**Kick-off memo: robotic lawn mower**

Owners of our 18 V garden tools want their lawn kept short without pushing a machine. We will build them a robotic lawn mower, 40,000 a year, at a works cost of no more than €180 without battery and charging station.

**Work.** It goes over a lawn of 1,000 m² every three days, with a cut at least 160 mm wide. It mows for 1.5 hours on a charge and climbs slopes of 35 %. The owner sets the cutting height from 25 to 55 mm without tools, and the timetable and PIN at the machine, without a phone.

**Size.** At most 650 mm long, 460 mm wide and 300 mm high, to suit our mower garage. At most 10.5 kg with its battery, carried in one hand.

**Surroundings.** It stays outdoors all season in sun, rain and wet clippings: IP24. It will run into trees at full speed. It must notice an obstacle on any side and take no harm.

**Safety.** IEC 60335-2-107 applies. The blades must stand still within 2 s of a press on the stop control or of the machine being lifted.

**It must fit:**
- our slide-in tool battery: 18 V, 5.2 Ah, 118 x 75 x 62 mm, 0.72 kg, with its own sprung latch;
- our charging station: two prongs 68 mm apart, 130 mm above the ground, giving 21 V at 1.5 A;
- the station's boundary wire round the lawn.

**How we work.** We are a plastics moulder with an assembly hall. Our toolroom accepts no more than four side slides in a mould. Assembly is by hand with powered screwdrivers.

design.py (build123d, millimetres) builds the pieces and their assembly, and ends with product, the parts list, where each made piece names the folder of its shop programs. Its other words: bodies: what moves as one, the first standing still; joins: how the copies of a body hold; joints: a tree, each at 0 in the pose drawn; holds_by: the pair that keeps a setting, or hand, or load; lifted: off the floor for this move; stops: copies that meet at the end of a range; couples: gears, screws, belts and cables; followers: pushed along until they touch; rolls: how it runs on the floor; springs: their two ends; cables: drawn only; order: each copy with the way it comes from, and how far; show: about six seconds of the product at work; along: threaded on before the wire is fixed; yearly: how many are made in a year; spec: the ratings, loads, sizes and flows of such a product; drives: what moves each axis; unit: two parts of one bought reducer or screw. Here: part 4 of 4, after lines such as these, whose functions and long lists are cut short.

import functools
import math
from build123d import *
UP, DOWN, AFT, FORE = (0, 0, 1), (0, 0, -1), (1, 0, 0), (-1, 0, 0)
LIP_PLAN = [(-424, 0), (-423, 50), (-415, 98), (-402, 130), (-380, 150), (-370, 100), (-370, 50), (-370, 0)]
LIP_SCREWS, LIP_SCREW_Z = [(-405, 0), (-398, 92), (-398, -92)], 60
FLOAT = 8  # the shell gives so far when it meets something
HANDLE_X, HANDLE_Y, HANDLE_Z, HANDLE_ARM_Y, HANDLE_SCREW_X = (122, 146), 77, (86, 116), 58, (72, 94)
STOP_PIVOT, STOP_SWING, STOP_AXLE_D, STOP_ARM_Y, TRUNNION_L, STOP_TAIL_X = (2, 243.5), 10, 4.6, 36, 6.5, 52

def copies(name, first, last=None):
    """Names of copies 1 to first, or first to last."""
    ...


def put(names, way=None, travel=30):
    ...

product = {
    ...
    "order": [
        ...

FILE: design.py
        {"group": "shell", "steps": [put("Hood-1"), put([*copies("Hood insert", 4), *copies("Bump magnet", 2)], DOWN), put(["Left skirt-1", "Right skirt-1"], DOWN, 100), put("@nose", DOWN, 100),
                                     put(copies("Hood screw", 14), DOWN), put(copies("Seam screw", 2), DOWN), *(put([f"Shell post-{k}", f"Post stud-{k}"], DOWN) for k in range(1, 5))]},
        put("@shell", UP, 240), put(copies("Post washer", 4), DOWN, 45), put(copies("Post screw", 4), DOWN, 55),
    ],
    "show": [
        {"move": {"lid": 70}, "seconds": 0.7}, {"move": {"dial": -140}, "seconds": 0.8}, {"move": {"dial": 60}, "seconds": 0.7}, {"move": {"lid": 0}, "seconds": 0.6},
        {"move": {"roll": 600, "disc": -2880}, "seconds": 2.2, "steady": True}, {"move": {"shell": FLOAT - 1}, "seconds": 0.2},
        {"move": {"shell": 0, "roll": 400, "disc": -4320, "left castor.turn": 180, "right castor.turn": 180}, "seconds": 1.1},
        {"move": {"stop button": STOP_SWING}, "seconds": 0.2}, {"move": {"stop button": 0}, "seconds": 0.2},
    ],
    "spec": {"size": [570, 410, 269], "grams": 9200, "volts": 18, "watts": 45, "ip": 24, "run_hours": 1.5, "use": "outdoor", "rpm": 3400,
             # Twice the weight on the handle, and the brief force of a collision at full speed
             "loads": [{"on": "Carrying handle-1", "newtons": 180, "way": list(AFT), "at": [HANDLE_X[0], 0, sum(HANDLE_Z) / 2]},
                       {"on": "Nose lip-1", "newtons": 130, "way": list(AFT), "at": [LIP_PLAN[0][0], 0, LIP_SCREW_Z]}]},
}
